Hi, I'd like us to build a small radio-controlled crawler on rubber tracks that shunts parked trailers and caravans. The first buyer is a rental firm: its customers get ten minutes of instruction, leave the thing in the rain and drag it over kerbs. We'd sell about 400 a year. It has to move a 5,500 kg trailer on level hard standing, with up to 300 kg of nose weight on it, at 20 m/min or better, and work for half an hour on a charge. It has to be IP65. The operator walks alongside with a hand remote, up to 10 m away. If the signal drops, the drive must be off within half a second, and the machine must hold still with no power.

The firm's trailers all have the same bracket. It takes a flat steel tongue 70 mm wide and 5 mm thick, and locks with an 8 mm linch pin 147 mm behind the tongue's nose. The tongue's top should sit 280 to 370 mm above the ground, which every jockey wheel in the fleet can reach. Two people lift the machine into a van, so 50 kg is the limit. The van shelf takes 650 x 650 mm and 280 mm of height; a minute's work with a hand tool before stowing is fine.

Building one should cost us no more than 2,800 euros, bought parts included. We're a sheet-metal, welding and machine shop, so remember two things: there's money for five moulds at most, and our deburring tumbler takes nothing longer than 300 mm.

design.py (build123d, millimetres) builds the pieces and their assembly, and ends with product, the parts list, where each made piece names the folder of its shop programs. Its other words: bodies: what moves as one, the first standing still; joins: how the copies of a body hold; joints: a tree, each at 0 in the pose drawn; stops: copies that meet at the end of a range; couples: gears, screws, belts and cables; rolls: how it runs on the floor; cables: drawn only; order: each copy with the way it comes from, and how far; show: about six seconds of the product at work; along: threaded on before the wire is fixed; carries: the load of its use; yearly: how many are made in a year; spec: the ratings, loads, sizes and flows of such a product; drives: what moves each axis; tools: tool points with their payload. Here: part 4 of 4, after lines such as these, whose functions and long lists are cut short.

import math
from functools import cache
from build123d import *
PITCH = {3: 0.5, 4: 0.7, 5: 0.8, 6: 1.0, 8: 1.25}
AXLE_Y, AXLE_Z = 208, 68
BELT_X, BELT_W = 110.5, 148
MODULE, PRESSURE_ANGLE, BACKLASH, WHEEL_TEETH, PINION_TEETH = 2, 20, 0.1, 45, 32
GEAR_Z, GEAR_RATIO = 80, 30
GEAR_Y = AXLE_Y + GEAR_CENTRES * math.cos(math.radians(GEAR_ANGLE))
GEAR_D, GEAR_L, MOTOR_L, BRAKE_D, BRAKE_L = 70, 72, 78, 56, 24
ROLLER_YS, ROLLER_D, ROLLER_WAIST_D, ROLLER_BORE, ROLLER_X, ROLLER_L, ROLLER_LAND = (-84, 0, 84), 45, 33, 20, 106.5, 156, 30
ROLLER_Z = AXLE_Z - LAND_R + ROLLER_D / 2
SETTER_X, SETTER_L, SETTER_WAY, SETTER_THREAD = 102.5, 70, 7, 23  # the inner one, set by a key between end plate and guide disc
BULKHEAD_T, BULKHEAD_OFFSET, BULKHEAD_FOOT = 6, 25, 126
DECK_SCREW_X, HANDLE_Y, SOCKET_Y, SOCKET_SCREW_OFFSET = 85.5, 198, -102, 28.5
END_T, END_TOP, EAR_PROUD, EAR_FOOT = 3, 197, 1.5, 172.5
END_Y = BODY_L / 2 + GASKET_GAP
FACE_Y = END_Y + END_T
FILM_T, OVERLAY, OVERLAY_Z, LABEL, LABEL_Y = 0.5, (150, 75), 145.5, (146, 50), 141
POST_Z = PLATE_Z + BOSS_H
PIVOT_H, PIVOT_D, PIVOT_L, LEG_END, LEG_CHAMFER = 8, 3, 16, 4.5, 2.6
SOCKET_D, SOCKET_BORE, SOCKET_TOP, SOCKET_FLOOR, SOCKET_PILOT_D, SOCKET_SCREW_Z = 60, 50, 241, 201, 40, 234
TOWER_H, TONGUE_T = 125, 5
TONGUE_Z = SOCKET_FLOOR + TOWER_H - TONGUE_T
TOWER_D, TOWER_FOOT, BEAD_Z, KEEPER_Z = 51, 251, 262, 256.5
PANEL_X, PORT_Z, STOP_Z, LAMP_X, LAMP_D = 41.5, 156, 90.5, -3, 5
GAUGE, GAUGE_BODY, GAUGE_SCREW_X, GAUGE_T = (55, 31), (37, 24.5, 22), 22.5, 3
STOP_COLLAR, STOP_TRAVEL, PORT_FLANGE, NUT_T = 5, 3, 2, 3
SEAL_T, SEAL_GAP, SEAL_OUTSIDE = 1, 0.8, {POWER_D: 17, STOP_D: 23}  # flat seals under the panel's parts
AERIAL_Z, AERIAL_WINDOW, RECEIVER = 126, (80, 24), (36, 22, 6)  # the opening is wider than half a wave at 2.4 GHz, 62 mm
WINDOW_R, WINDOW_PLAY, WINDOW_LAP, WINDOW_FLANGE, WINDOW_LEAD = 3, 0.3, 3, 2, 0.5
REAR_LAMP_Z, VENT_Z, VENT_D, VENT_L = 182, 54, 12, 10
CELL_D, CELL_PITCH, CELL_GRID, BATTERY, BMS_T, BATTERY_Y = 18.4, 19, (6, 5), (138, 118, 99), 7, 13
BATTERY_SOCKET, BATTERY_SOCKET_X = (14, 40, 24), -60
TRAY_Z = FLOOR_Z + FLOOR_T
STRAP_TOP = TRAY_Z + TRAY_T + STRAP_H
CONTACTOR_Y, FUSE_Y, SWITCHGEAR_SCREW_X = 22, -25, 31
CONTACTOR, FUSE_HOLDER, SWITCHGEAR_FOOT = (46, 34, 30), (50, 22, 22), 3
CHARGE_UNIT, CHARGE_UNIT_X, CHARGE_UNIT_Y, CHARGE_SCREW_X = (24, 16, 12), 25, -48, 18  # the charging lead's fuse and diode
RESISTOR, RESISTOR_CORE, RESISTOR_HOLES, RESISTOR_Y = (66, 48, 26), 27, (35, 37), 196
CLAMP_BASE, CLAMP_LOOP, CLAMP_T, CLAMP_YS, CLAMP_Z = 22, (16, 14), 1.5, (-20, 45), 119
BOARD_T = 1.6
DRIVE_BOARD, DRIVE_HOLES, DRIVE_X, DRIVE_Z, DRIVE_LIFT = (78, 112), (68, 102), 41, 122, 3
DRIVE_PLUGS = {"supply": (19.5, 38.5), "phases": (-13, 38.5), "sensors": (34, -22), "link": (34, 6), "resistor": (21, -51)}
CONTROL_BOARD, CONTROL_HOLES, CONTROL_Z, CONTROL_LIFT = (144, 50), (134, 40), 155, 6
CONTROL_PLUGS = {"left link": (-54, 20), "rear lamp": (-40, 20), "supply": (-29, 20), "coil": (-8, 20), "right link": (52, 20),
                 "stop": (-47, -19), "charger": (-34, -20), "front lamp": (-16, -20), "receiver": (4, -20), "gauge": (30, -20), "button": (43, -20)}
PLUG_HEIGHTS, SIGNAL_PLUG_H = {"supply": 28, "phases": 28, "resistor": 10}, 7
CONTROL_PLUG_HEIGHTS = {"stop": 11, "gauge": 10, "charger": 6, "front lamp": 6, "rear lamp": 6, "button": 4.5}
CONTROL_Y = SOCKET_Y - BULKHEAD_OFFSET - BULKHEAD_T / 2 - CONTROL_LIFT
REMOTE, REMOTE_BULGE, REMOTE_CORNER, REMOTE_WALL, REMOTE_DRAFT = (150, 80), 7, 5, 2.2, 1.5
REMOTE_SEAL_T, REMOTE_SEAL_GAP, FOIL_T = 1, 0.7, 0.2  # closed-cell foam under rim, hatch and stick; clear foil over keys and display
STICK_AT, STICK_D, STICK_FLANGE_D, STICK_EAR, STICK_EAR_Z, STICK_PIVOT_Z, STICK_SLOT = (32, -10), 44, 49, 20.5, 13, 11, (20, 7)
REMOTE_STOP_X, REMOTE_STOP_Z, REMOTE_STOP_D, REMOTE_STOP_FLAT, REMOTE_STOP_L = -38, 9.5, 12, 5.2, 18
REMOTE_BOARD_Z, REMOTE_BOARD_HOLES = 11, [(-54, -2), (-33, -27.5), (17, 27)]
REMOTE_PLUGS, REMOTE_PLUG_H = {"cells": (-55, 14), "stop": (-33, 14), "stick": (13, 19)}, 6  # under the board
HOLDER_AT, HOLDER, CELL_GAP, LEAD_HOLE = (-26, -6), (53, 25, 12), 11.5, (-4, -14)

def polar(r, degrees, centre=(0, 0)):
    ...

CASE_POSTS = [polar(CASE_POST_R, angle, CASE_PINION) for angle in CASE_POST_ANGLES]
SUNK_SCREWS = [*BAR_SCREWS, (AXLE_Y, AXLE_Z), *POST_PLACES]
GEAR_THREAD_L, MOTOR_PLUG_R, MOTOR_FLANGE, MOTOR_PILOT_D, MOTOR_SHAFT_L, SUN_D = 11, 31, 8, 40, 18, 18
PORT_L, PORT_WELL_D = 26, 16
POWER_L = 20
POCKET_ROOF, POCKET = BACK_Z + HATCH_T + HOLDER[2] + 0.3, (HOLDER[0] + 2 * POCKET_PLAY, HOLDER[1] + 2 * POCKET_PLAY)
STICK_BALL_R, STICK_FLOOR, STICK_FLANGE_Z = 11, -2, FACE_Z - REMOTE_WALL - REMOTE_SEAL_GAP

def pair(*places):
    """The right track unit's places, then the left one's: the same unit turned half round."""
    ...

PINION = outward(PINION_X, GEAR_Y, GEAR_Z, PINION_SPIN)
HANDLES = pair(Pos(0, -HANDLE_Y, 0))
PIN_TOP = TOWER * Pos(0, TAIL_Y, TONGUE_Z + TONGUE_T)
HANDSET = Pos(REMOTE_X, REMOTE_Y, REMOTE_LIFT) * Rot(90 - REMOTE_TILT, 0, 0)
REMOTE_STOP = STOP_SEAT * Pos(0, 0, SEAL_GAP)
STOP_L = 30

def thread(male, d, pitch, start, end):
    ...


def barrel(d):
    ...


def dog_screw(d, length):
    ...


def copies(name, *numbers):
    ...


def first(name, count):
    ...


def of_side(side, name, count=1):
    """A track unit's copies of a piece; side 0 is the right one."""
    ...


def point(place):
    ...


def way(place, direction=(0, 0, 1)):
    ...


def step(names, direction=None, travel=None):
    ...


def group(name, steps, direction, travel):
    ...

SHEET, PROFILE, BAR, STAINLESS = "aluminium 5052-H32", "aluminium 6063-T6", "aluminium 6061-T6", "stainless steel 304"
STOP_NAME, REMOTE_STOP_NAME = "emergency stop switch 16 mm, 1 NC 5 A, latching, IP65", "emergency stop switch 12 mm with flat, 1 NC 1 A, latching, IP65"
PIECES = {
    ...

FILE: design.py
    "Remote stop switch": {"bought": REMOTE_STOP_NAME, "finish": "black plastic", "material": "PA6-GF30", "grams": 9, "threads": barrel(REMOTE_STOP_D)},
    "Remote stop bezel": {"bought": REMOTE_STOP_NAME, "finish": "chrome", "material": STAINLESS, "grams": 1},
    "Remote stop head": {"bought": REMOTE_STOP_NAME, "finish": "#d0202a paint", "material": BAR, "grams": 4},
    "Cell holder": {"bought": "holder for 2 AAA cells, with leads", "finish": "black plastic", "material": "ABS", "grams": 6},
    "Cell": {"bought": "CELL AAA"},
    "Socket screw": dog_screw(8, 8),
    "Keeper screw": dog_screw(6, 10),
    "Inner jack screw": {"bought": "socket set screw DIN 913 M6x70, self-locking (nylon patch)", "finish": "stainless steel", "material": STAINLESS, "grams": 12,
                         "threads": [thread(True, 6, PITCH[6], (0, 0, 0), (0, 0, -SETTER_L))]},
    # Machine screws and plain nuts go in with medium threadlocker; the studs and dowels in walls and floor are set on sealant.
    **{name: {"bought": size, "finish": "stainless steel"} for name, size in {
        "Wing screw": "ISO7380 M5x22", "End screw": "ISO4762 M4x16", "Post nut": "ISO4032 M8", "Spacer stud": "STUD M8x25", "Frame stud": "STUD M8x16", "Frame nut": "ISO4035 M8",
        "Frame dowel": "ISO2338 6x14", "Drive pin": "ISO2338 6x20", "Motor screw": "ISO4762 M4x16", "Brake screw": "ISO4762 M3x30",
        "Gearbox screw": "ISO7380 M5x16", "Pinion screw": "ISO4026 M5x6", "Case screw": "ISO4762 M4x25", "Case post screw": "ISO10642 M6x20", "Disc screw": "ISO10642 M5x16",
        "Axle screw": "ISO10642 M8x20", "Spacer screw": "ISO7380 M8x20", "Inner tie screw": "ISO10642 M6x20",
        "Outer tie screw": "ISO7380 M6x20", "Jack screw": "ISO4017 M8x80", "Lock nut": "ISO4035 M8", "Tab screw": "ISO7380 M4x8",
        "Strip screw": "ISO10642 M4x12", "Cover screw": "ISO4762 M4x8", "Floor stud": "STUD M5x15", "Strap nut": "ISO7040 M5",
        "Resistor stud": "STUD M4x15", "Resistor nut": "ISO10511 M4", "Hatch screw": "ISO10642 M3x6",
        "Strap stud": "STUD M4x12", "Switchgear nut": "ISO10511 M4", "Control standoff": "STANDOFF M3x12",
        "Board screw": "ISO7045 M3x6", "Gauge nut": "ISO10511 M3", "Remote screw": "TAPPING 2.9x9.5", "Shell screw": "TAPPING 2.9x9.5"}.items()},
    "Gauge screw": {"bought": "ISO7045 M3x12", "finish": "blackened steel"},
}

UPWARD, DOWNWARD, AHEAD, ASTERN = (0, 0, 1), (0, 0, -1), (0, -1, 0), (0, 1, 0)
BODIES, JOINS, JOINTS, COUPLES, DRIVES, WALL_PIN_STEPS, TRACK_STEPS = {"body": []}, [], [], [], [], [], []

for side, name in enumerate(("right", "left")):
    sign = 1 - 2 * side
    out, back, drive_way = (sign, 0, 0), (-sign, 0, 0), (0, sign, 0)
    one = lambda piece: of_side(side, piece)[0]
    inner_rings, outer_rings, roller_inners, roller_outers = (of_side(side, piece, 6) for piece in ("Bearing inner ring", "Bearing outer ring", "Roller bearing inner ring", "Roller bearing outer ring"))
    bearings, roller_bearings = ([list(rings) for rings in zip(*both)] for both in ((inner_rings, outer_rings), (roller_inners, roller_outers)))
    discs, disc_screws, drive_pins = of_side(side, "Guide disc", 4), of_side(side, "Disc screw", 16), of_side(side, "Drive pin", 4)
    rollers, roller_axles, case_posts, wheel_seals = of_side(side, "Roller", 3), of_side(side, "Roller axle", 3), of_side(side, "Case post", len(CASE_POSTS)), of_side(side, "Wheel seal", 2)
    wall_pins = [*of_side(side, "Spacer stud", 4), *of_side(side, "Frame stud", 4), *of_side(side, "Frame dowel", 2)]
    gearbox, motor, brake = ([one(piece) for piece in unit] for unit in (("Gearbox housing", "Gearbox output", "Gearbox input"), ("Motor stator", "Motor rotor"), ("Brake body", "Brake disc")))

    wheels = {f"{name} track": (AXLE_Y, AXLE_Z, [one("Drive drum"), one("Gear wheel"), *discs[:2], *outer_rings[:4], *drive_pins, *disc_screws[:8]]),
              f"{name} idler": (-AXLE_Y, AXLE_Z, [one("Idler drum"), *discs[2:], *outer_rings[4:], *disc_screws[8:]]),
              f"{name} pinion": (GEAR_Y, GEAR_Z, [one("Pinion"), one("Gearbox output"), one("Key"), one("Pinion screw")]),
              f"{name} rotor": (GEAR_Y, GEAR_Z, [one("Motor rotor"), one("Gearbox input"), one("Brake disc")]),
              **{f"{name} roller {k + 1}": (y, ROLLER_Z, [rollers[k], *roller_outers[2 * k:2 * k + 2]]) for k, y in enumerate(ROLLER_YS)}}
    for wheel, (y, z, members) in wheels.items():
        BODIES[wheel] = members
        JOINTS.append({"name": wheel, "type": "hinge", "on": "body", "moves": wheel, "at": [sign * (BELT_X + BELT_W / 2), sign * y, z], "axis": [1, 0, 0]})
    COUPLES += [{"follows": f"{name} idler", "drive": f"{name} track", "between": [one("Idler drum"), one("Drive drum")], "belt": one("Belt")},
                *({"follows": f"{name} roller {k + 1}", "drive": f"{name} track", "between": [roller, one("Drive drum")], "belt": one("Belt")} for k, roller in enumerate(rollers)),
                {"follows": f"{name} pinion", "drive": f"{name} track", "ratio": -WHEEL_TEETH / PINION_TEETH, "between": [one("Pinion"), one("Gear wheel")]},
                {"follows": f"{name} rotor", "drive": f"{name} pinion", "ratio": GEAR_RATIO, "between": [one("Gearbox input"), one("Gearbox output")], "unit": True}]
    # 1.27 Nm x 30 x 45 / 32 at 90% gives 48 Nm, or 0.9 kN at the belt; the drive board limits the motor to 2 Nm; 3750 rpm, on a full battery, gives 30 m/min.
    DRIVES.append({"joint": f"{name} track", "by": [one("Motor stator"), one("Motor rotor")], "rated": 48, "peak": 75, "speed": 533, "brake": True})
    JOINS += [*([ring, one(("Gear wheel", "Drive drum", "Idler drum")[k // 2]), "press"] for k, ring in enumerate(outer_rings)),
              *([ring, rollers[k // 2], "press"] for k, ring in enumerate(roller_outers)), *([pin, one("Gear wheel"), "press"] for pin in drive_pins),
              *([pin, one("Side wall"), "press"] for pin in wall_pins), *([axle, one("Inner plate"), "press"] for axle in roller_axles),
              [wheel_seals[0], one("Case lid"), "press"], [one("Pinion seal"), one("Case lid"), "press"], [wheel_seals[1], one("Gear case"), "press"],
              [one("Belt"), one("Belt cord"), "overmould"], [one("Gearbox input"), one("Motor rotor"), "glue"], [one("Brake disc"), one("Motor rotor"), "glue"]]

    WALL_PIN_STEPS.append(step(wall_pins, back, 30))
    # Every screw and nut of a track unit is driven from outside the body.
    TRACK_STEPS += [
        *group(f"{name} frame", [
            step(one("Inner plate")), step(roller_axles, out, 10), step([one("Axle"), one("Tension bar"), *case_posts], out, 10), step(of_side(side, "Inner tie screw", len(SUNK_SCREWS)), back, 25),
            step([one("Wall seal"), one("Gearbox gasket")], back, 10), step(gearbox, back, 45), step(of_side(side, "Bolt seal", 4), out, 5), step(of_side(side, "Gearbox screw", 4), out, 20),
            step(motor, back, 25), step(of_side(side, "Motor screw", 4), back, 80), step(brake, back, 25), step(of_side(side, "Brake screw", 3), back, 35),
            step(one("Key"), way(pair(PINION)[side], (1, 0, 0)), 10)], out, 200),
        step(of_side(side, "Frame spacer", 4) + of_side(side, "Frame nut", 4), out, 20),
        *group(f"{name} take-up", [step(one("Idler axle")), step(one("Inner jack screw"), drive_way, 20)], (0, -sign, 0), 95),
        *group(f"{name} gear wheel", [
            step(one("Gear wheel")), step(drive_pins, out, 12), step(bearings[0], back, 15), step(bearings[1], out, 25),
            *group(f"{name} case lid", [step(one("Case lid")), step([wheel_seals[0], one("Pinion seal")], out, 10)], back, 12),
            step(discs[0], back, 10), step(disc_screws[:4], back, 20)], out, 180),
        step(one("Pinion"), out, 45), step(one("Pinion screw"), way(pair(PINION)[side], (0, 1, 0)), 10),
        *group(f"{name} gear case", [step(one("Gear case")), step(wheel_seals[1], back, 25)], out, 165),
        step(of_side(side, "Case post screw", len(CASE_POSTS)) + of_side(side, "Case screw", 2), out, 30),
        step(one("Guide strip"), out, 10), step(of_side(side, "Strip screw", 3), out, 20),
        *group(f"{name} drive drum", [step(one("Drive drum")), step(bearings[2], back, 20), step(bearings[3], out, 15)], out, 140),
        *group(f"{name} idler drum", [
            step(one("Idler drum")), step(bearings[4], back, 15), step(bearings[5], out, 15), step(discs[2], back, 10), step(disc_screws[8:12], back, 20)], out, 180),
        *(part for k, roller in enumerate(rollers)
          for part in group(f"{name} roller {k + 1}", [step(roller), step(roller_bearings[2 * k], back, 12), step(roller_bearings[2 * k + 1], out, 12)], out, 170)),
        *group(f"{name} belt", [step(one("Belt")), {"put": [one("Belt cord")], "in_place": "wound"}], out, 175),
        step(discs[1::2], out, 20), step(disc_screws[4:8] + disc_screws[12:], out, 20), step(of_side(side, "Axle ring", 2) + of_side(side, "Roller shim", 3), out, 15),
        step(one("Lock nut"), drive_way, 10), step(one("Jack screw"), drive_way, 85),
        *group(f"{name} outer frame", [
            step(one("Outer plate")), step(of_side(side, "Guide tab", 2), back, 10), step(of_side(side, "Tab screw", 4), back, 12)], out, 25),
        step(of_side(side, "Spacer screw", 4) + of_side(side, "Outer tie screw", 2), out, 25),
        step(of_side(side, "Axle cap", 2), out, 10), step(of_side(side, "Axle screw", 2), out, 25),
        step(one("Side cover"), out, 25), step(of_side(side, "Cover screw", 4), out, 20)]

HANDLE_STEPS = []
for end, name in enumerate(("front handle", "rear handle")):
    plate, handle = of_side(end, "Handle plate")[0], of_side(end, "Handle")[0]
    bosses, posts, pads, pins = (of_side(end, piece, 2) for piece in ("Handle boss", "Handle post", "Handle pad", "Handle pin"))
    BODIES[name] = [handle]
    JOINTS.append({"name": name, "type": "hinge", "on": "body", "moves": name, "at": point(HANDLES[end] * Pos(0, 0, POST_Z + PIVOT_H)),
                   "axis": way(HANDLES[end], (1, 0, 0)), "range": [-5, 90], "holds_by": [pads[0], handle]})
    JOINS += [*([boss, plate, "weld"] for boss in bosses), *([pin, post, "press"] for pin, post in zip(pins, posts))]
    HANDLE_STEPS += group(name + " plate", [
        step(plate), step(bosses, UPWARD, 10), step(posts, UPWARD, 20), step(of_side(end, "Post nut", 2), DOWNWARD, 15), step(pads, UPWARD, 15), step(handle, UPWARD, 15),
        step(pins[0], way(HANDLES[end], (-1, 0, 0)), 18), step(pins[1], way(HANDLES[end], (1, 0, 0)), 18)], UPWARD, 20)

BODIES.update({"tower": ["Tower sleeve-1", "Tower bush-1", "Tongue-1", "Tongue lug-1", "Keeper screw-1"], "linch pin": ["Linch pin-1", "Pin ring-1"], "stop button": ["Stop head-1"]})
JOINTS += [{"name": "tower swivel", "type": "hinge", "on": "body", "moves": "tower", "at": [0, SOCKET_Y, TOWER_FOOT], "axis": [0, 0, 1]},
           {"name": "linch pin", "type": "hinge", "on": "tower", "moves": "linch pin", "at": point(PIN_TOP), "axis": [0, 0, 1], "slack": True},
           {"name": "stop button", "type": "slide", "on": "body", "moves": "stop button", "at": [-PANEL_X, -FACE_Y, STOP_Z], "axis": [0, 1, 0], "range": [0, STOP_TRAVEL],
            "holds_by": ["Stop switch-1", "Stop head-1"]}]

# The body and the handle plates are MIG welded; the tower and the socket plate are MAG welded.
JOINS += [*([wall, piece, "weld"] for wall in first("Side wall", 2) for piece in ["Floor-1", *first("Bulkhead", 2)]),
          *([piece, "Socket plate-1", "weld"] for piece in ["Socket-1", *first("Socket rib", 2)]),
          ["Tongue-1", "Tower sleeve-1", "weld"], ["Tongue lug-1", "Tower sleeve-1", "weld"], ["Tower bush-1", "Tower sleeve-1", "press"],
          *([stud, "Floor-1", "press"] for stud in first("Floor stud", 4) + first("Resistor stud", 4)), *([stud, "Battery strap-1", "press"] for stud in first("Strap stud", 8)),
          *([post, "Rear plate-1", "press"] for post in first("Drive standoff", 8)), *([post, "Bulkhead-1", "press"] for post in first("Control standoff", 4)),
          ["Overlay-1", "Front plate-1", "glue"], ["Label-1", "Deck-1", "glue"], ["Aerial window-1", "Front plate-1", "glue"], ["Receiver-1", "Aerial window-1", "glue"],
          ["Direction lamp-1", "Front plate-1", "glue"], ["Direction lamp-2", "Rear plate-1", "glue"],
          *([pad, "Rear plate-1", "glue"] for pad in first("Heat pad", 2)), ["Battery pad-1", "Battery tray-1", "glue"], ["Battery pad-2", "Battery strap-1", "glue"],
          *([clamp, f"Side wall-{k // 2 + 1}", "glue"] for k, clamp in enumerate(first("Cable clamp", 4))),
          ["End gasket-1", "Front plate-1", "glue"], ["End gasket-2", "Rear plate-1", "glue"], *([ring, f"End gasket-{k // 4 + 1}", "glue"] for k, ring in enumerate(first("Gasket ring", 8))),
          ["Remote foil-1", "Remote front-1", "glue"], ["Remote overlay-1", "Remote foil-1", "glue"], ["Cell holder-1", "Remote back-1", "glue"],
          ["Shell gasket-1", "Remote back-1", "glue"], ["Hatch gasket-1", "Cell hatch-1", "glue"], ["Stick gasket-1", "Stick gimbal-1", "glue"],
          *([insert, "Remote back-1", "press"] for insert in first("Hatch insert", 2)),
          *([piece, "Remote board-1", "solder"] for piece in ["Green key-1", "Green key-2", "Red key-1", "Display-1"])]

TO_FACE, TO_BACK = way(HANDSET), way(HANDSET, (0, 0, -1))
BODIES.update({"remote": ["Remote front-1", "Remote back-1", "Remote overlay-1", "Remote board-1", "Green key-1", "Green key-2", "Red key-1", "Display-1", "Stick gimbal-1",
                          *first("Remote screw", 5), "Remote stop switch-1", "Remote stop bezel-1", "Remote stop seal-1", "Small nut-2", "Remote foil-1", "Stick gasket-1", "Shell gasket-1",
                          "Cell holder-1", *first("Cell", 2), "Cell hatch-1", "Hatch gasket-1", *first("Hatch insert", 2), *first("Hatch screw", 2), *first("Shell screw seal", 4), *first("Shell screw", 4)],
               "stick": ["Stick-1"], "remote stop button": ["Remote stop head-1"]})
JOINTS += [{"name": "remote", "type": "slide", "on": "body", "moves": "remote", "at": point(HANDSET), "axis": way(Rot(20, 0, 0)), "range": [0, 200], "loose": True},
           {"name": "stick", "type": "ball", "on": "remote", "moves": "stick", "at": point(HANDSET * Pos(*STICK_AT, STICK_PIVOT_Z)), "axis": TO_FACE,
            "range": {"tilt": [-20, 20], "lean": [-20, 20], "turn": [-5, 5]}, "holds_by": ["Stick gimbal-1", "Stick-1"]},
           {"name": "remote stop button", "type": "slide", "on": "remote", "moves": "remote stop button", "at": point(REMOTE_STOP), "axis": way(REMOTE_STOP, (0, 0, -1)),
            "range": [0, STOP_TRAVEL], "holds_by": ["Remote stop switch-1", "Remote stop head-1"]}]

ORDER = [
    step("Side wall-1"), step(["Floor-1", *first("Bulkhead", 2)], (-1, 0, 0), 30), step("Side wall-2", (-1, 0, 0), 30),
    # Studs, dowels and standoffs go in once the body is welded, reamed and coated.
    *WALL_PIN_STEPS, step(first("Floor stud", 4) + first("Resistor stud", 4), DOWNWARD, 20), step(first("Control standoff", 4), ASTERN, 15),
    *TRACK_STEPS,
    step("Control board-1", AHEAD, 110), step(first("Board screw", 4), AHEAD, 10),
    step(first("Braking resistor", 2), UPWARD, 30), step(first("Resistor nut", 4), UPWARD, 15),
    step("Battery tray-1", UPWARD, 170), step("Battery pad-1", UPWARD, 170),
    *({"put": of_side(side, "Cable clamp", 2), "path": [[40 * side - 20, 0, 0], [0, 0, 100]]} for side in (0, 1)), step("Battery-1", UPWARD, 170),
    *group("strap", [
        step("Battery strap-1"), step(first("Strap stud", 8), DOWNWARD, 15), step("Battery pad-2", DOWNWARD, 115),
        step(["Contactor-1", "Fuse holder-1", "Charge fuse-1", "Charge diode-1"], UPWARD, 15), step(first("Switchgear nut", 8), UPWARD, 10)], UPWARD, 170),
    step(first("Strap nut", 4), UPWARD, 15),
    step(first("Deck cord", 2), UPWARD, 10), step("Deck-1", UPWARD, 20), step("Label-1", UPWARD, 10),
    *group("socket plate", [step("Socket plate-1"), step(["Socket-1", *first("Socket rib", 2)], UPWARD, 15)], UPWARD, 20),
    *HANDLE_STEPS,
    step("Right wing-1", (1, 0, 0), 30), step("Left wing-1", (-1, 0, 0), 30), step(first("Wing screw", 8), UPWARD, 25),
    # The end plates go on last and come off first, so that their gaskets are pressed square on walls, floor and deck; their leads are plugged in as they are offered up.
    *group("front end", [
        step("Front plate-1"), step(["End gasket-1", "Aerial window-1"], ASTERN, 10), step(first("Gasket ring", 4), ASTERN, 5),
        step("Overlay-1", AHEAD, 10), step(["Port seal-1", "Button seal-1", "Stop seal-1", "Gauge gasket-1"], AHEAD, 10),
        step(["Charge socket-1", "Port cap-1"], AHEAD, 35), step("Power button-1", AHEAD, 30),
        step(["Stop switch-1", "Stop head-1"], AHEAD, 40), step(["Gauge-1", "Gauge bars-1"], AHEAD, 30), step(first("Gauge screw seal", 2), AHEAD, 5), step(first("Gauge screw", 2), AHEAD, 15),
        step(["Port nut-1", "Small nut-1", "Stop nut-1", *first("Gauge nut", 2), "Direction lamp-1", "Receiver-1"], ASTERN, 35)], AHEAD, 70),
    *group("rear end", [
        step("Rear plate-1"), step(first("Drive standoff", 8), ASTERN, 10), step("Vent seal-1", ASTERN, 5), step("Vent-1", ASTERN, 15), step("Small nut-3", AHEAD, 15),
        step(["End gasket-2", *first("Heat pad", 2), "Direction lamp-2"], AHEAD, 10), step(copies("Gasket ring", 5, 6, 7, 8), AHEAD, 5),
        step(first("Drive board", 2), AHEAD, 10), step(first("Drive board screw", 8), AHEAD, 10)], ASTERN, 70),
    step(first("End screw", 4), AHEAD, 20), step(copies("End screw", 5, 6, 7, 8), ASTERN, 20),
    step("Spigot-1", UPWARD, 50), *(step(f"Socket screw-{k + 1}", way(Rot(0, 0, 90 * k), (1, 0, 0)), 12) for k in range(4)), step("Thrust washer-1", UPWARD, 15),
    *group("tower head", [step("Tower sleeve-1"), step("Tongue lug-1", ASTERN, 20), step("Tongue-1", UPWARD, 10), step("Tower bush-1", DOWNWARD, 65)], UPWARD, 80),
    step("Keeper screw-1", (1, 0, 0), 15), step(["Linch pin-1", "Pin ring-1"], UPWARD, 50),
    *group("remote", [
        step("Remote front-1"), step("Remote foil-1", TO_FACE, 10), step("Remote overlay-1", TO_FACE, 10),
        step("Remote stop seal-1", way(REMOTE_STOP), 5), step(["Remote stop switch-1", "Remote stop bezel-1", "Remote stop head-1"], way(REMOTE_STOP), 25),
        step("Small nut-2", way(REMOTE_STOP, (0, 0, -1)), 20),
        *group("keypad", [step("Remote board-1"), step(["Green key-1", "Green key-2", "Red key-1", "Display-1"], TO_FACE, 10)], TO_BACK, 30),
        *group("stick unit", [step(["Stick gimbal-1", "Stick-1"]), step("Stick gasket-1", TO_FACE, 25)], TO_BACK, 45), step(first("Remote screw", 5), TO_BACK, 10),
        *group("remote base", [step("Remote back-1"), step(["Cell holder-1", *first("Hatch insert", 2)], TO_BACK, 20), step("Shell gasket-1", TO_FACE, 12)], TO_BACK, 20),
        step(first("Shell screw seal", 4), TO_BACK, 20), step(first("Shell screw", 4), TO_BACK, 30), step(first("Cell", 2), TO_BACK, 20),
        *group("hatch", [step("Cell hatch-1"), step("Hatch gasket-1", TO_FACE, 5)], TO_BACK, 10), step(first("Hatch screw", 2), TO_BACK, 10)], AHEAD, 60),
]

# ---- Cables
# Rails: the battery gives 43.2 V (36 to 50.4), 24 A running and 40 A at peak, through the 40 A fuse and the contactor to both drive boards (6 and 4 mm2, on 50 A plugs);
#   its 2 A auxiliary output feeds the control board, which makes 12 V 2 A (brakes, contactor coil, lamps) and 3.3 V 0.2 A (controller, receiver);
#   each drive board makes 12 V 0.5 A (gates, Hall sensors, chopper) and 3.3 V 0.1 A (controller); the remote runs on two AAA cells, 3 V 40 mA, and draws nothing when off.
# Motors: the three-phase bridge of a drive board each (12 A, 20 A at peak, measured both ways), by a 3 x 2.5 mm2 cable; the board on the left drives the right track, whose motor ends there.
# Leads end in keyed plugs, and in ring lugs on the studs of fuse and contactor; plugs, lugs and the 150 mm loops in the leads to the end plates are left out
# Hall sensors and thermistor: that board's sensor plug, by a 6-core cable. Drive boards: commanded from the control board, by a 5-core link each.
# Stop switch: the 12 V reaches the contactor's coil and both brakes only through its contact and a transistor (the RUN rail); open, it drops all three, whatever motors and controllers do.
# Watchdog: that transistor opens 0.2 s after the controller's last pulse, which it gives only for a good signal from the remote.
# Tilt sensor: an accelerometer and gyroscope in one chip on the control board, so that starting and braking neither pass for a lean nor hide one; past 2 degrees the controller stops both drives, sets the brakes and then allows only the way back.
# Brakes (12 V 0.83 A): RUN comes along the link, and passes by the sensor plug and a 2-core cable through the coil to the drive board's brake transistor.
# Braking resistors: a drive board's chopper each, by a 2 x 1.5 mm2 cable; from 54 V it takes 16 A, and while it works the speed is held to 7 m/min (100 W a side on a 5% slope).
# Precharge: the coil plug's third pin feeds the contactor's load stud through 220 ohms, only while the stop switch is closed.
# Charging socket: 50.4 V 7 A through the diode, which leaves its pins dead, and the 10 A fuse to the battery's protection board; its third pin holds RUN off.
# Power button, gauge, receiver and the two direction lamps: a plug each on the control board, where plugs with unlike pins differ in series or pin count.
# Remote: cells, stop switch (in series with them) and stick on three plugs of its board.

def cable(d, finish, *route, body="body", frame=Pos()):
    """Straight runs between the route's corners, which are bent to a little over three diameters' radius."""
    route = [Vector(point(frame * Pos(corner))) for corner in route]
    ways = [(end - start).normalized() for start, end in zip(route, route[1:])]
    through = [(route[0], ways[0])]
    for corner, before, after in zip(route[1:], ways, ways[1:]):
        cut = 3.2 * d * math.tan(math.radians(before.get_angle(after)) / 2)
        through += [(corner - before * cut, before), (corner + after * cut, after)]
    return {"d": d, "finish": finish, "through": [[body, list(place), list(heading)] for place, heading in [*through, (route[-1], ways[-1])]]}


def from_control(name, run, pin=0):
    """A plug on the control board, and the corner so far in front of the usual plug."""
    (x, z), y = CONTROL_PLUGS[name], CONTROL_Y - BOARD_T
    return (x + pin, y - CONTROL_PLUG_HEIGHTS.get(name, SIGNAL_PLUG_H), CONTROL_Z + z), (x + pin, y - SIGNAL_PLUG_H - run, CONTROL_Z + z)


def aft_from_control(name, to_y):
    """From a plug of the upper row down, and aft between gearmotor and bulkheads."""
    plug, (x, y, z) = from_control(name, 16)
    return plug, (x, y, z), (x, y, UNDER_Z), (x, to_y, UNDER_Z)


def to_drive(side, name, run, shift=(0, 0)):
    """The corner so far in front of a plug on a drive board, and the plug."""
    (x, z), y = DRIVE_PLUGS[name], END_Y - DRIVE_LIFT - BOARD_T - PLUG_HEIGHTS.get(name, SIGNAL_PLUG_H)
    x, z = side * DRIVE_X + x + shift[0], DRIVE_Z + z + shift[1]
    return (x, y - run, z), (x, y, z)


def to_panel(x, z, length, run):
    return (x, length + run - FACE_Y, z), (x, length - FACE_Y, z)


def along_wall(x, z):
    """The straight run through a wall's two clamps."""
    return (x, CLAMP_YS[0] - 14, CLAMP_Z + z), (x, CLAMP_YS[1] + 14, CLAMP_Z + z)


def from_remote(name, drop, shift=(0, 0)):
    (x, y), z = REMOTE_PLUGS[name], REMOTE_BOARD_Z - REMOTE_PLUG_H
    return (x + shift[0], y + shift[1], z), (x + shift[0], y + shift[1], z - drop)


RED, DARK, GREY, ORANGE = "red plastic", "black rubber", "grey plastic", "orange plastic"
UNDER_Z, RISER_Y, LANE_X, WALL_LANE_X = (GEAR_Z + GEAR_D / 2 + BULKHEAD_FOOT) / 2, -61, 77.5, 84.5  # the lanes run between battery and walls
PHASE_X, HALL_X, BRAKE_X, MOTOR_PLUG_Z = 60.5, 67.5, 73, GEAR_Z + MOTOR_PLUG_R
PACK_X, PACK_FRONT, PACK_BACK, PACK_Z = BATTERY_SOCKET_X, BATTERY_Y - BATTERY_SOCKET[1] / 2, BATTERY_Y + BATTERY_SOCKET[1] / 2, 160
FUSE_STUD = (FUSE_HOLDER[0] / 4 + 5, BATTERY_Y + FUSE_Y + FUSE_HOLDER[1] / 2 + 2.5, STRAP_TOP + FUSE_HOLDER[2] - 8)
STUD_X, STUD_Y, STUD_Z = CONTACTOR[0] / 4, BATTERY_Y + CONTACTOR_Y + CONTACTOR[1] / 2 + 5, STRAP_TOP + CONTACTOR[2] - 8
PLUS, MINUS, LEAD_Z = (-5, 0), (5, 0), POCKET_ROOF - REMOTE_SEAL_GAP
CHARGE_Y, CHARGE_Z, PORT_BACK = BATTERY_Y + CHARGE_UNIT_Y - CHARGE_UNIT[1] / 2, STRAP_TOP + CHARGE_UNIT[2] / 2, PORT_L - FILM_T - SEAL_GAP
CHARGE_INSIDE, RESISTOR_TOP = CHARGE_UNIT_X - CHARGE_UNIT[0] / 2, TRAY_Z + RESISTOR[2]
LAMP_LEADS, COIL_X = ((GREY, -1.6), (RED, 0), (DARK, 1.6)), CONTROL_PLUGS["coil"][0]
IN_REMOTE = {"body": "remote", "frame": HANDSET}

CABLES = [
    cable(5, RED, (PACK_X + BATTERY_SOCKET[0] / 2, *FUSE_STUD[1:]), (-FUSE_STUD[0], *FUSE_STUD[1:])),  # battery to fuse
    cable(5, RED, FUSE_STUD, (48, *FUSE_STUD[1:]), (48, STUD_Y - 2.5, STUD_Z), (STUD_X + 5, STUD_Y - 2.5, STUD_Z)),  # fuse to contactor
    cable(4, RED, (-STUD_X - 2.2, STUD_Y, STUD_Z), (-STUD_X - 2.2, 100, STUD_Z), (-29, 150, STUD_Z), *to_drive(-1, "supply", 25, PLUS)),
    cable(4, RED, (-STUD_X + 2.2, STUD_Y, STUD_Z), (-STUD_X + 2.2, 80, STUD_Z), (53, 150, STUD_Z), *to_drive(1, "supply", 25, PLUS)),
    cable(4, DARK, (PACK_X - 3, PACK_BACK, PACK_Z), (PACK_X - 3, 85, PACK_Z), (-22, 135, PACK_Z), *to_drive(-1, "supply", 25, MINUS)),
    cable(4, DARK, (PACK_X + 3, PACK_BACK, PACK_Z), (PACK_X + 3, 68, PACK_Z), (60, 125, PACK_Z), *to_drive(1, "supply", 25, MINUS)),
    cable(3, DARK, *to_panel(-PANEL_X - 5, PORT_Z, PORT_BACK, 12)[::-1], (PACK_X - 5, -160, UNDER_Z), (PACK_X - 5, RISER_Y, UNDER_Z), (PACK_X - 5, RISER_Y, PACK_Z + 2),
          (PACK_X - 5, PACK_FRONT, PACK_Z + 2)),  # charging, minus
    cable(3, RED, *to_panel(-PANEL_X - 1, PORT_Z, PORT_BACK, 12)[::-1], (PACK_X - 1, -160, UNDER_Z), (PACK_X - 1, RISER_Y - 6, UNDER_Z), (PACK_X - 1, RISER_Y - 6, CHARGE_Z),
          (CHARGE_UNIT_X, RISER_Y - 6, CHARGE_Z), (CHARGE_UNIT_X, CHARGE_Y, CHARGE_Z)),  # charging socket to diode
    cable(3, RED, (CHARGE_INSIDE, CHARGE_Y + 4, CHARGE_Z + 4.5), (-CHARGE_INSIDE, CHARGE_Y + 4, CHARGE_Z + 4.5)),  # diode to fuse
    cable(3, RED, (-CHARGE_UNIT_X, CHARGE_Y, CHARGE_Z), (-CHARGE_UNIT_X, CHARGE_Y - 10, CHARGE_Z), (PACK_X, CHARGE_Y - 10, CHARGE_Z), (PACK_X, PACK_FRONT, CHARGE_Z)),  # fuse to battery
    *(cable(4, DARK, (side * DRIVE_X - 25, RESISTOR_Y - 10, RESISTOR_TOP), (side * DRIVE_X - 25, RESISTOR_Y - 10, RESISTOR_TOP + 16), *to_drive(side, "resistor", 25)) for side in (1, -1)),
    cable(3.5, DARK, *aft_from_control("supply", RISER_Y), (CONTROL_PLUGS["supply"][0], RISER_Y, PACK_Z + 9), (PACK_X + 4, -25, PACK_Z + 9), (PACK_X + 4, PACK_FRONT, PACK_Z + 9)),
    cable(3, GREY, *aft_from_control("coil", RISER_Y), (COIL_X, RISER_Y, STUD_Z + 4), (COIL_X, STUD_Y - 5 - CONTACTOR[1], STUD_Z + 4), frame=Pos(-1.25, 0, 0)),
    cable(1.5, RED, *aft_from_control("coil", RISER_Y), (COIL_X, RISER_Y, STUD_Z + 13), (-STUD_X - 2.5, STUD_Y - 2.5, STUD_Z + 13), (-STUD_X - 2.5, STUD_Y - 2.5, STUD_Z + 4.4),
          frame=Pos(2.5, 0, 0)),  # precharge

    cable(7, ORANGE, (-PHASE_X, GEAR_Y, MOTOR_PLUG_Z + 2.5), (-PHASE_X, GEAR_Y, DRIVE_Z + DRIVE_PLUGS["phases"][1]), *to_drive(-1, "phases", 25)),  # right motor
    cable(4.5, GREY, (-HALL_X, GEAR_Y + 10, MOTOR_PLUG_Z), (-HALL_X, 165, MOTOR_PLUG_Z), *to_drive(-1, "sensors", 20, (0, -2.5))),
    cable(3, DARK, (-BRAKE_X, GEAR_Y + BRAKE_D / 2, GEAR_Z), (-BRAKE_X, 172, GEAR_Z), (-20, 180, 113), *to_drive(-1, "sensors", 12, (0, 7.5))),
    cable(7, ORANGE, (PHASE_X, 10 - GEAR_Y, MOTOR_PLUG_Z), (PHASE_X, -95, MOTOR_PLUG_Z), (LANE_X - 1, -60, 113), *along_wall(LANE_X, -3.5), (LANE_X - 3, 90, 124), (29, 135, 135),
          *to_drive(1, "phases", 30)),  # left motor
    cable(4.5, GREY, (HALL_X, 10 - GEAR_Y, MOTOR_PLUG_Z), (HALL_X, -108, MOTOR_PLUG_Z), (WALL_LANE_X, -75, 113), *along_wall(WALL_LANE_X, -4), (WALL_LANE_X, GEAR_Y, 122),
          *to_drive(1, "sensors", 25, (0, -2.5))),
    cable(3, DARK, (BRAKE_X, BRAKE_D / 2 - GEAR_Y, GEAR_Z), (BRAKE_X, -90, GEAR_Z), (60, -68, 105), (66, -58, 123), *along_wall(LANE_X, 4), (LANE_X, 80, 134), (LANE_X + 1, 110, 126), (LANE_X - 2, 150, 120),
          *to_drive(1, "sensors", 25, (0, 7.5))),
    cable(4.5, GREY, *aft_from_control("left link", -112), (-58, -92, 106), (-LANE_X, -70, 108), *along_wall(-WALL_LANE_X, 0), (-LANE_X, 160, 126), *to_drive(-1, "link", 22)),
    cable(4.5, GREY, *aft_from_control("right link", -108), (WALL_LANE_X - 1, -78, UNDER_Z), *along_wall(WALL_LANE_X, 4), (WALL_LANE_X - 2, 150, 140), *to_drive(1, "link", 25)),
    *(cable(1.3, finish, *aft_from_control("rear lamp", -100), (-50, -68 + pin / 2, 104), (-LANE_X + 4, -52 + pin / 2, 116), *along_wall(-LANE_X, 3), (-LANE_X + 4, 155 - pin, 134), (0, 190 - pin, 146),
            (0, 200, REAR_LAMP_Z), (0, END_Y - 5, REAR_LAMP_Z), frame=Pos(pin, 0, 0)) for finish, pin in LAMP_LEADS),

    cable(3, GREY, *from_control("stop", 26), *to_panel(-PANEL_X, STOP_Z, STOP_L - SEAL_GAP, 12)),
    cable(2.5, GREY, *from_control("charger", 28), *to_panel(7 - PANEL_X, PORT_Z - 4, PORT_BACK, 10)),
    *(cable(1.3, finish, *from_control("front lamp", 28, pin), *to_panel(LAMP_X + pin, PORT_Z, END_T + 5, 14)) for finish, pin in LAMP_LEADS),
    cable(3, GREY, *from_control("receiver", 28), *to_panel(0, AERIAL_Z, END_T + WINDOW_FLANGE + RECEIVER[2], 14)),
    cable(3, GREY, *from_control("gauge", 26), *to_panel(PANEL_X, STOP_Z, GAUGE_BODY[2] - SEAL_GAP, 14)),
    cable(2.5, GREY, *from_control("button", 28), *to_panel(PANEL_X, PORT_Z, POWER_L - FILM_T - SEAL_GAP, 14)),

    *(cable(1, finish, (LEAD_HOLE[0], LEAD_HOLE[1] + pin, LEAD_Z), (LEAD_HOLE[0], LEAD_HOLE[1] + pin, LEAD_Z + 5.2), (pin - 63, LEAD_HOLE[1] + pin, LEAD_Z + 5.2), (pin - 66, 6, -1),
            *from_remote("cells", 6, (0, -pin))[::-1], **IN_REMOTE) for finish, pin in ((RED, 0.7), (DARK, -0.7))),  # long enough to plug in with the shells apart
    *(cable(1, RED, *from_remote("stop", 6, (pin, 0)), (REMOTE_STOP_X + 2 * pin, REMOTE[1] / 2 + SEAL_GAP - REMOTE_STOP_L, REMOTE_STOP_Z - 5), **IN_REMOTE) for pin in (-1, 1)),
    cable(1.8, GREY, *from_remote("stick", 6), (*polar(STICK_D / 2, 123, STICK_AT), STICK_FLOOR + 1), **IN_REMOTE),
]

product = {
    "name": "Tracked trailer mover with remote",
    "yearly": 400,
    "pieces": PIECES,
    "bodies": BODIES,
    "joins": JOINS,
    "joints": JOINTS,
    "stops": [{"joint": name, "at": 90, "between": [f"Handle-{end + 1}", f"Handle post-{2 * end + 1}"]} for end, name in enumerate(("front handle", "rear handle"))],
    "couples": COUPLES,
    "drives": DRIVES,
    "rolls": {"along": [0, -1, 0], "wheels": [["right track", "Drive drum-1"], ["left track", "Drive drum-2"]]},
    "tools": [{"on": "Tongue-1", "at": [0, SOCKET_Y, SOCKET_FLOOR + TOWER_H], "payload_kg": 300}],
    "carries": [{"on": ["Tongue-1"], "newtons": 3000}],
    "cables": CABLES,
    "order": ORDER,
    "show": [{"move": {"remote": 200}, "seconds": 0.8}, {"light": True, "seconds": 0.3}, {"move": {"stick.tilt": 18}, "seconds": 0.3}, {"move": {"roll": 400}, "seconds": 1.6},
             {"move": {"stick.tilt": 0, "stick.lean": 18}, "seconds": 0.3}, {"move": {"right track": 180, "left track": -180, "tower swivel": 180}, "seconds": 1.6},
             {"move": {"stick.tilt": -18, "stick.lean": 0}, "seconds": 0.3}, {"move": {"roll": 0}, "seconds": 1.4}],
    "spec": {"grams": 44000,
             "volts": 43.2, "watts": 1100, "run_hours": 0.5, "ip": 65, "size": [570, None, None],
             "loads": [{"on": "Tongue-1", "newtons": 1780, "way": [0, 1, 0], "at": [0, SOCKET_Y, TONGUE_Z]},  # both drives at their rated torque; 5,500 kg rolls on the level with 1,080 N
                       *({"on": handle, "newtons": 245, "way": [0, 0, 1]} for handle in first("Handle", 2))]},
}
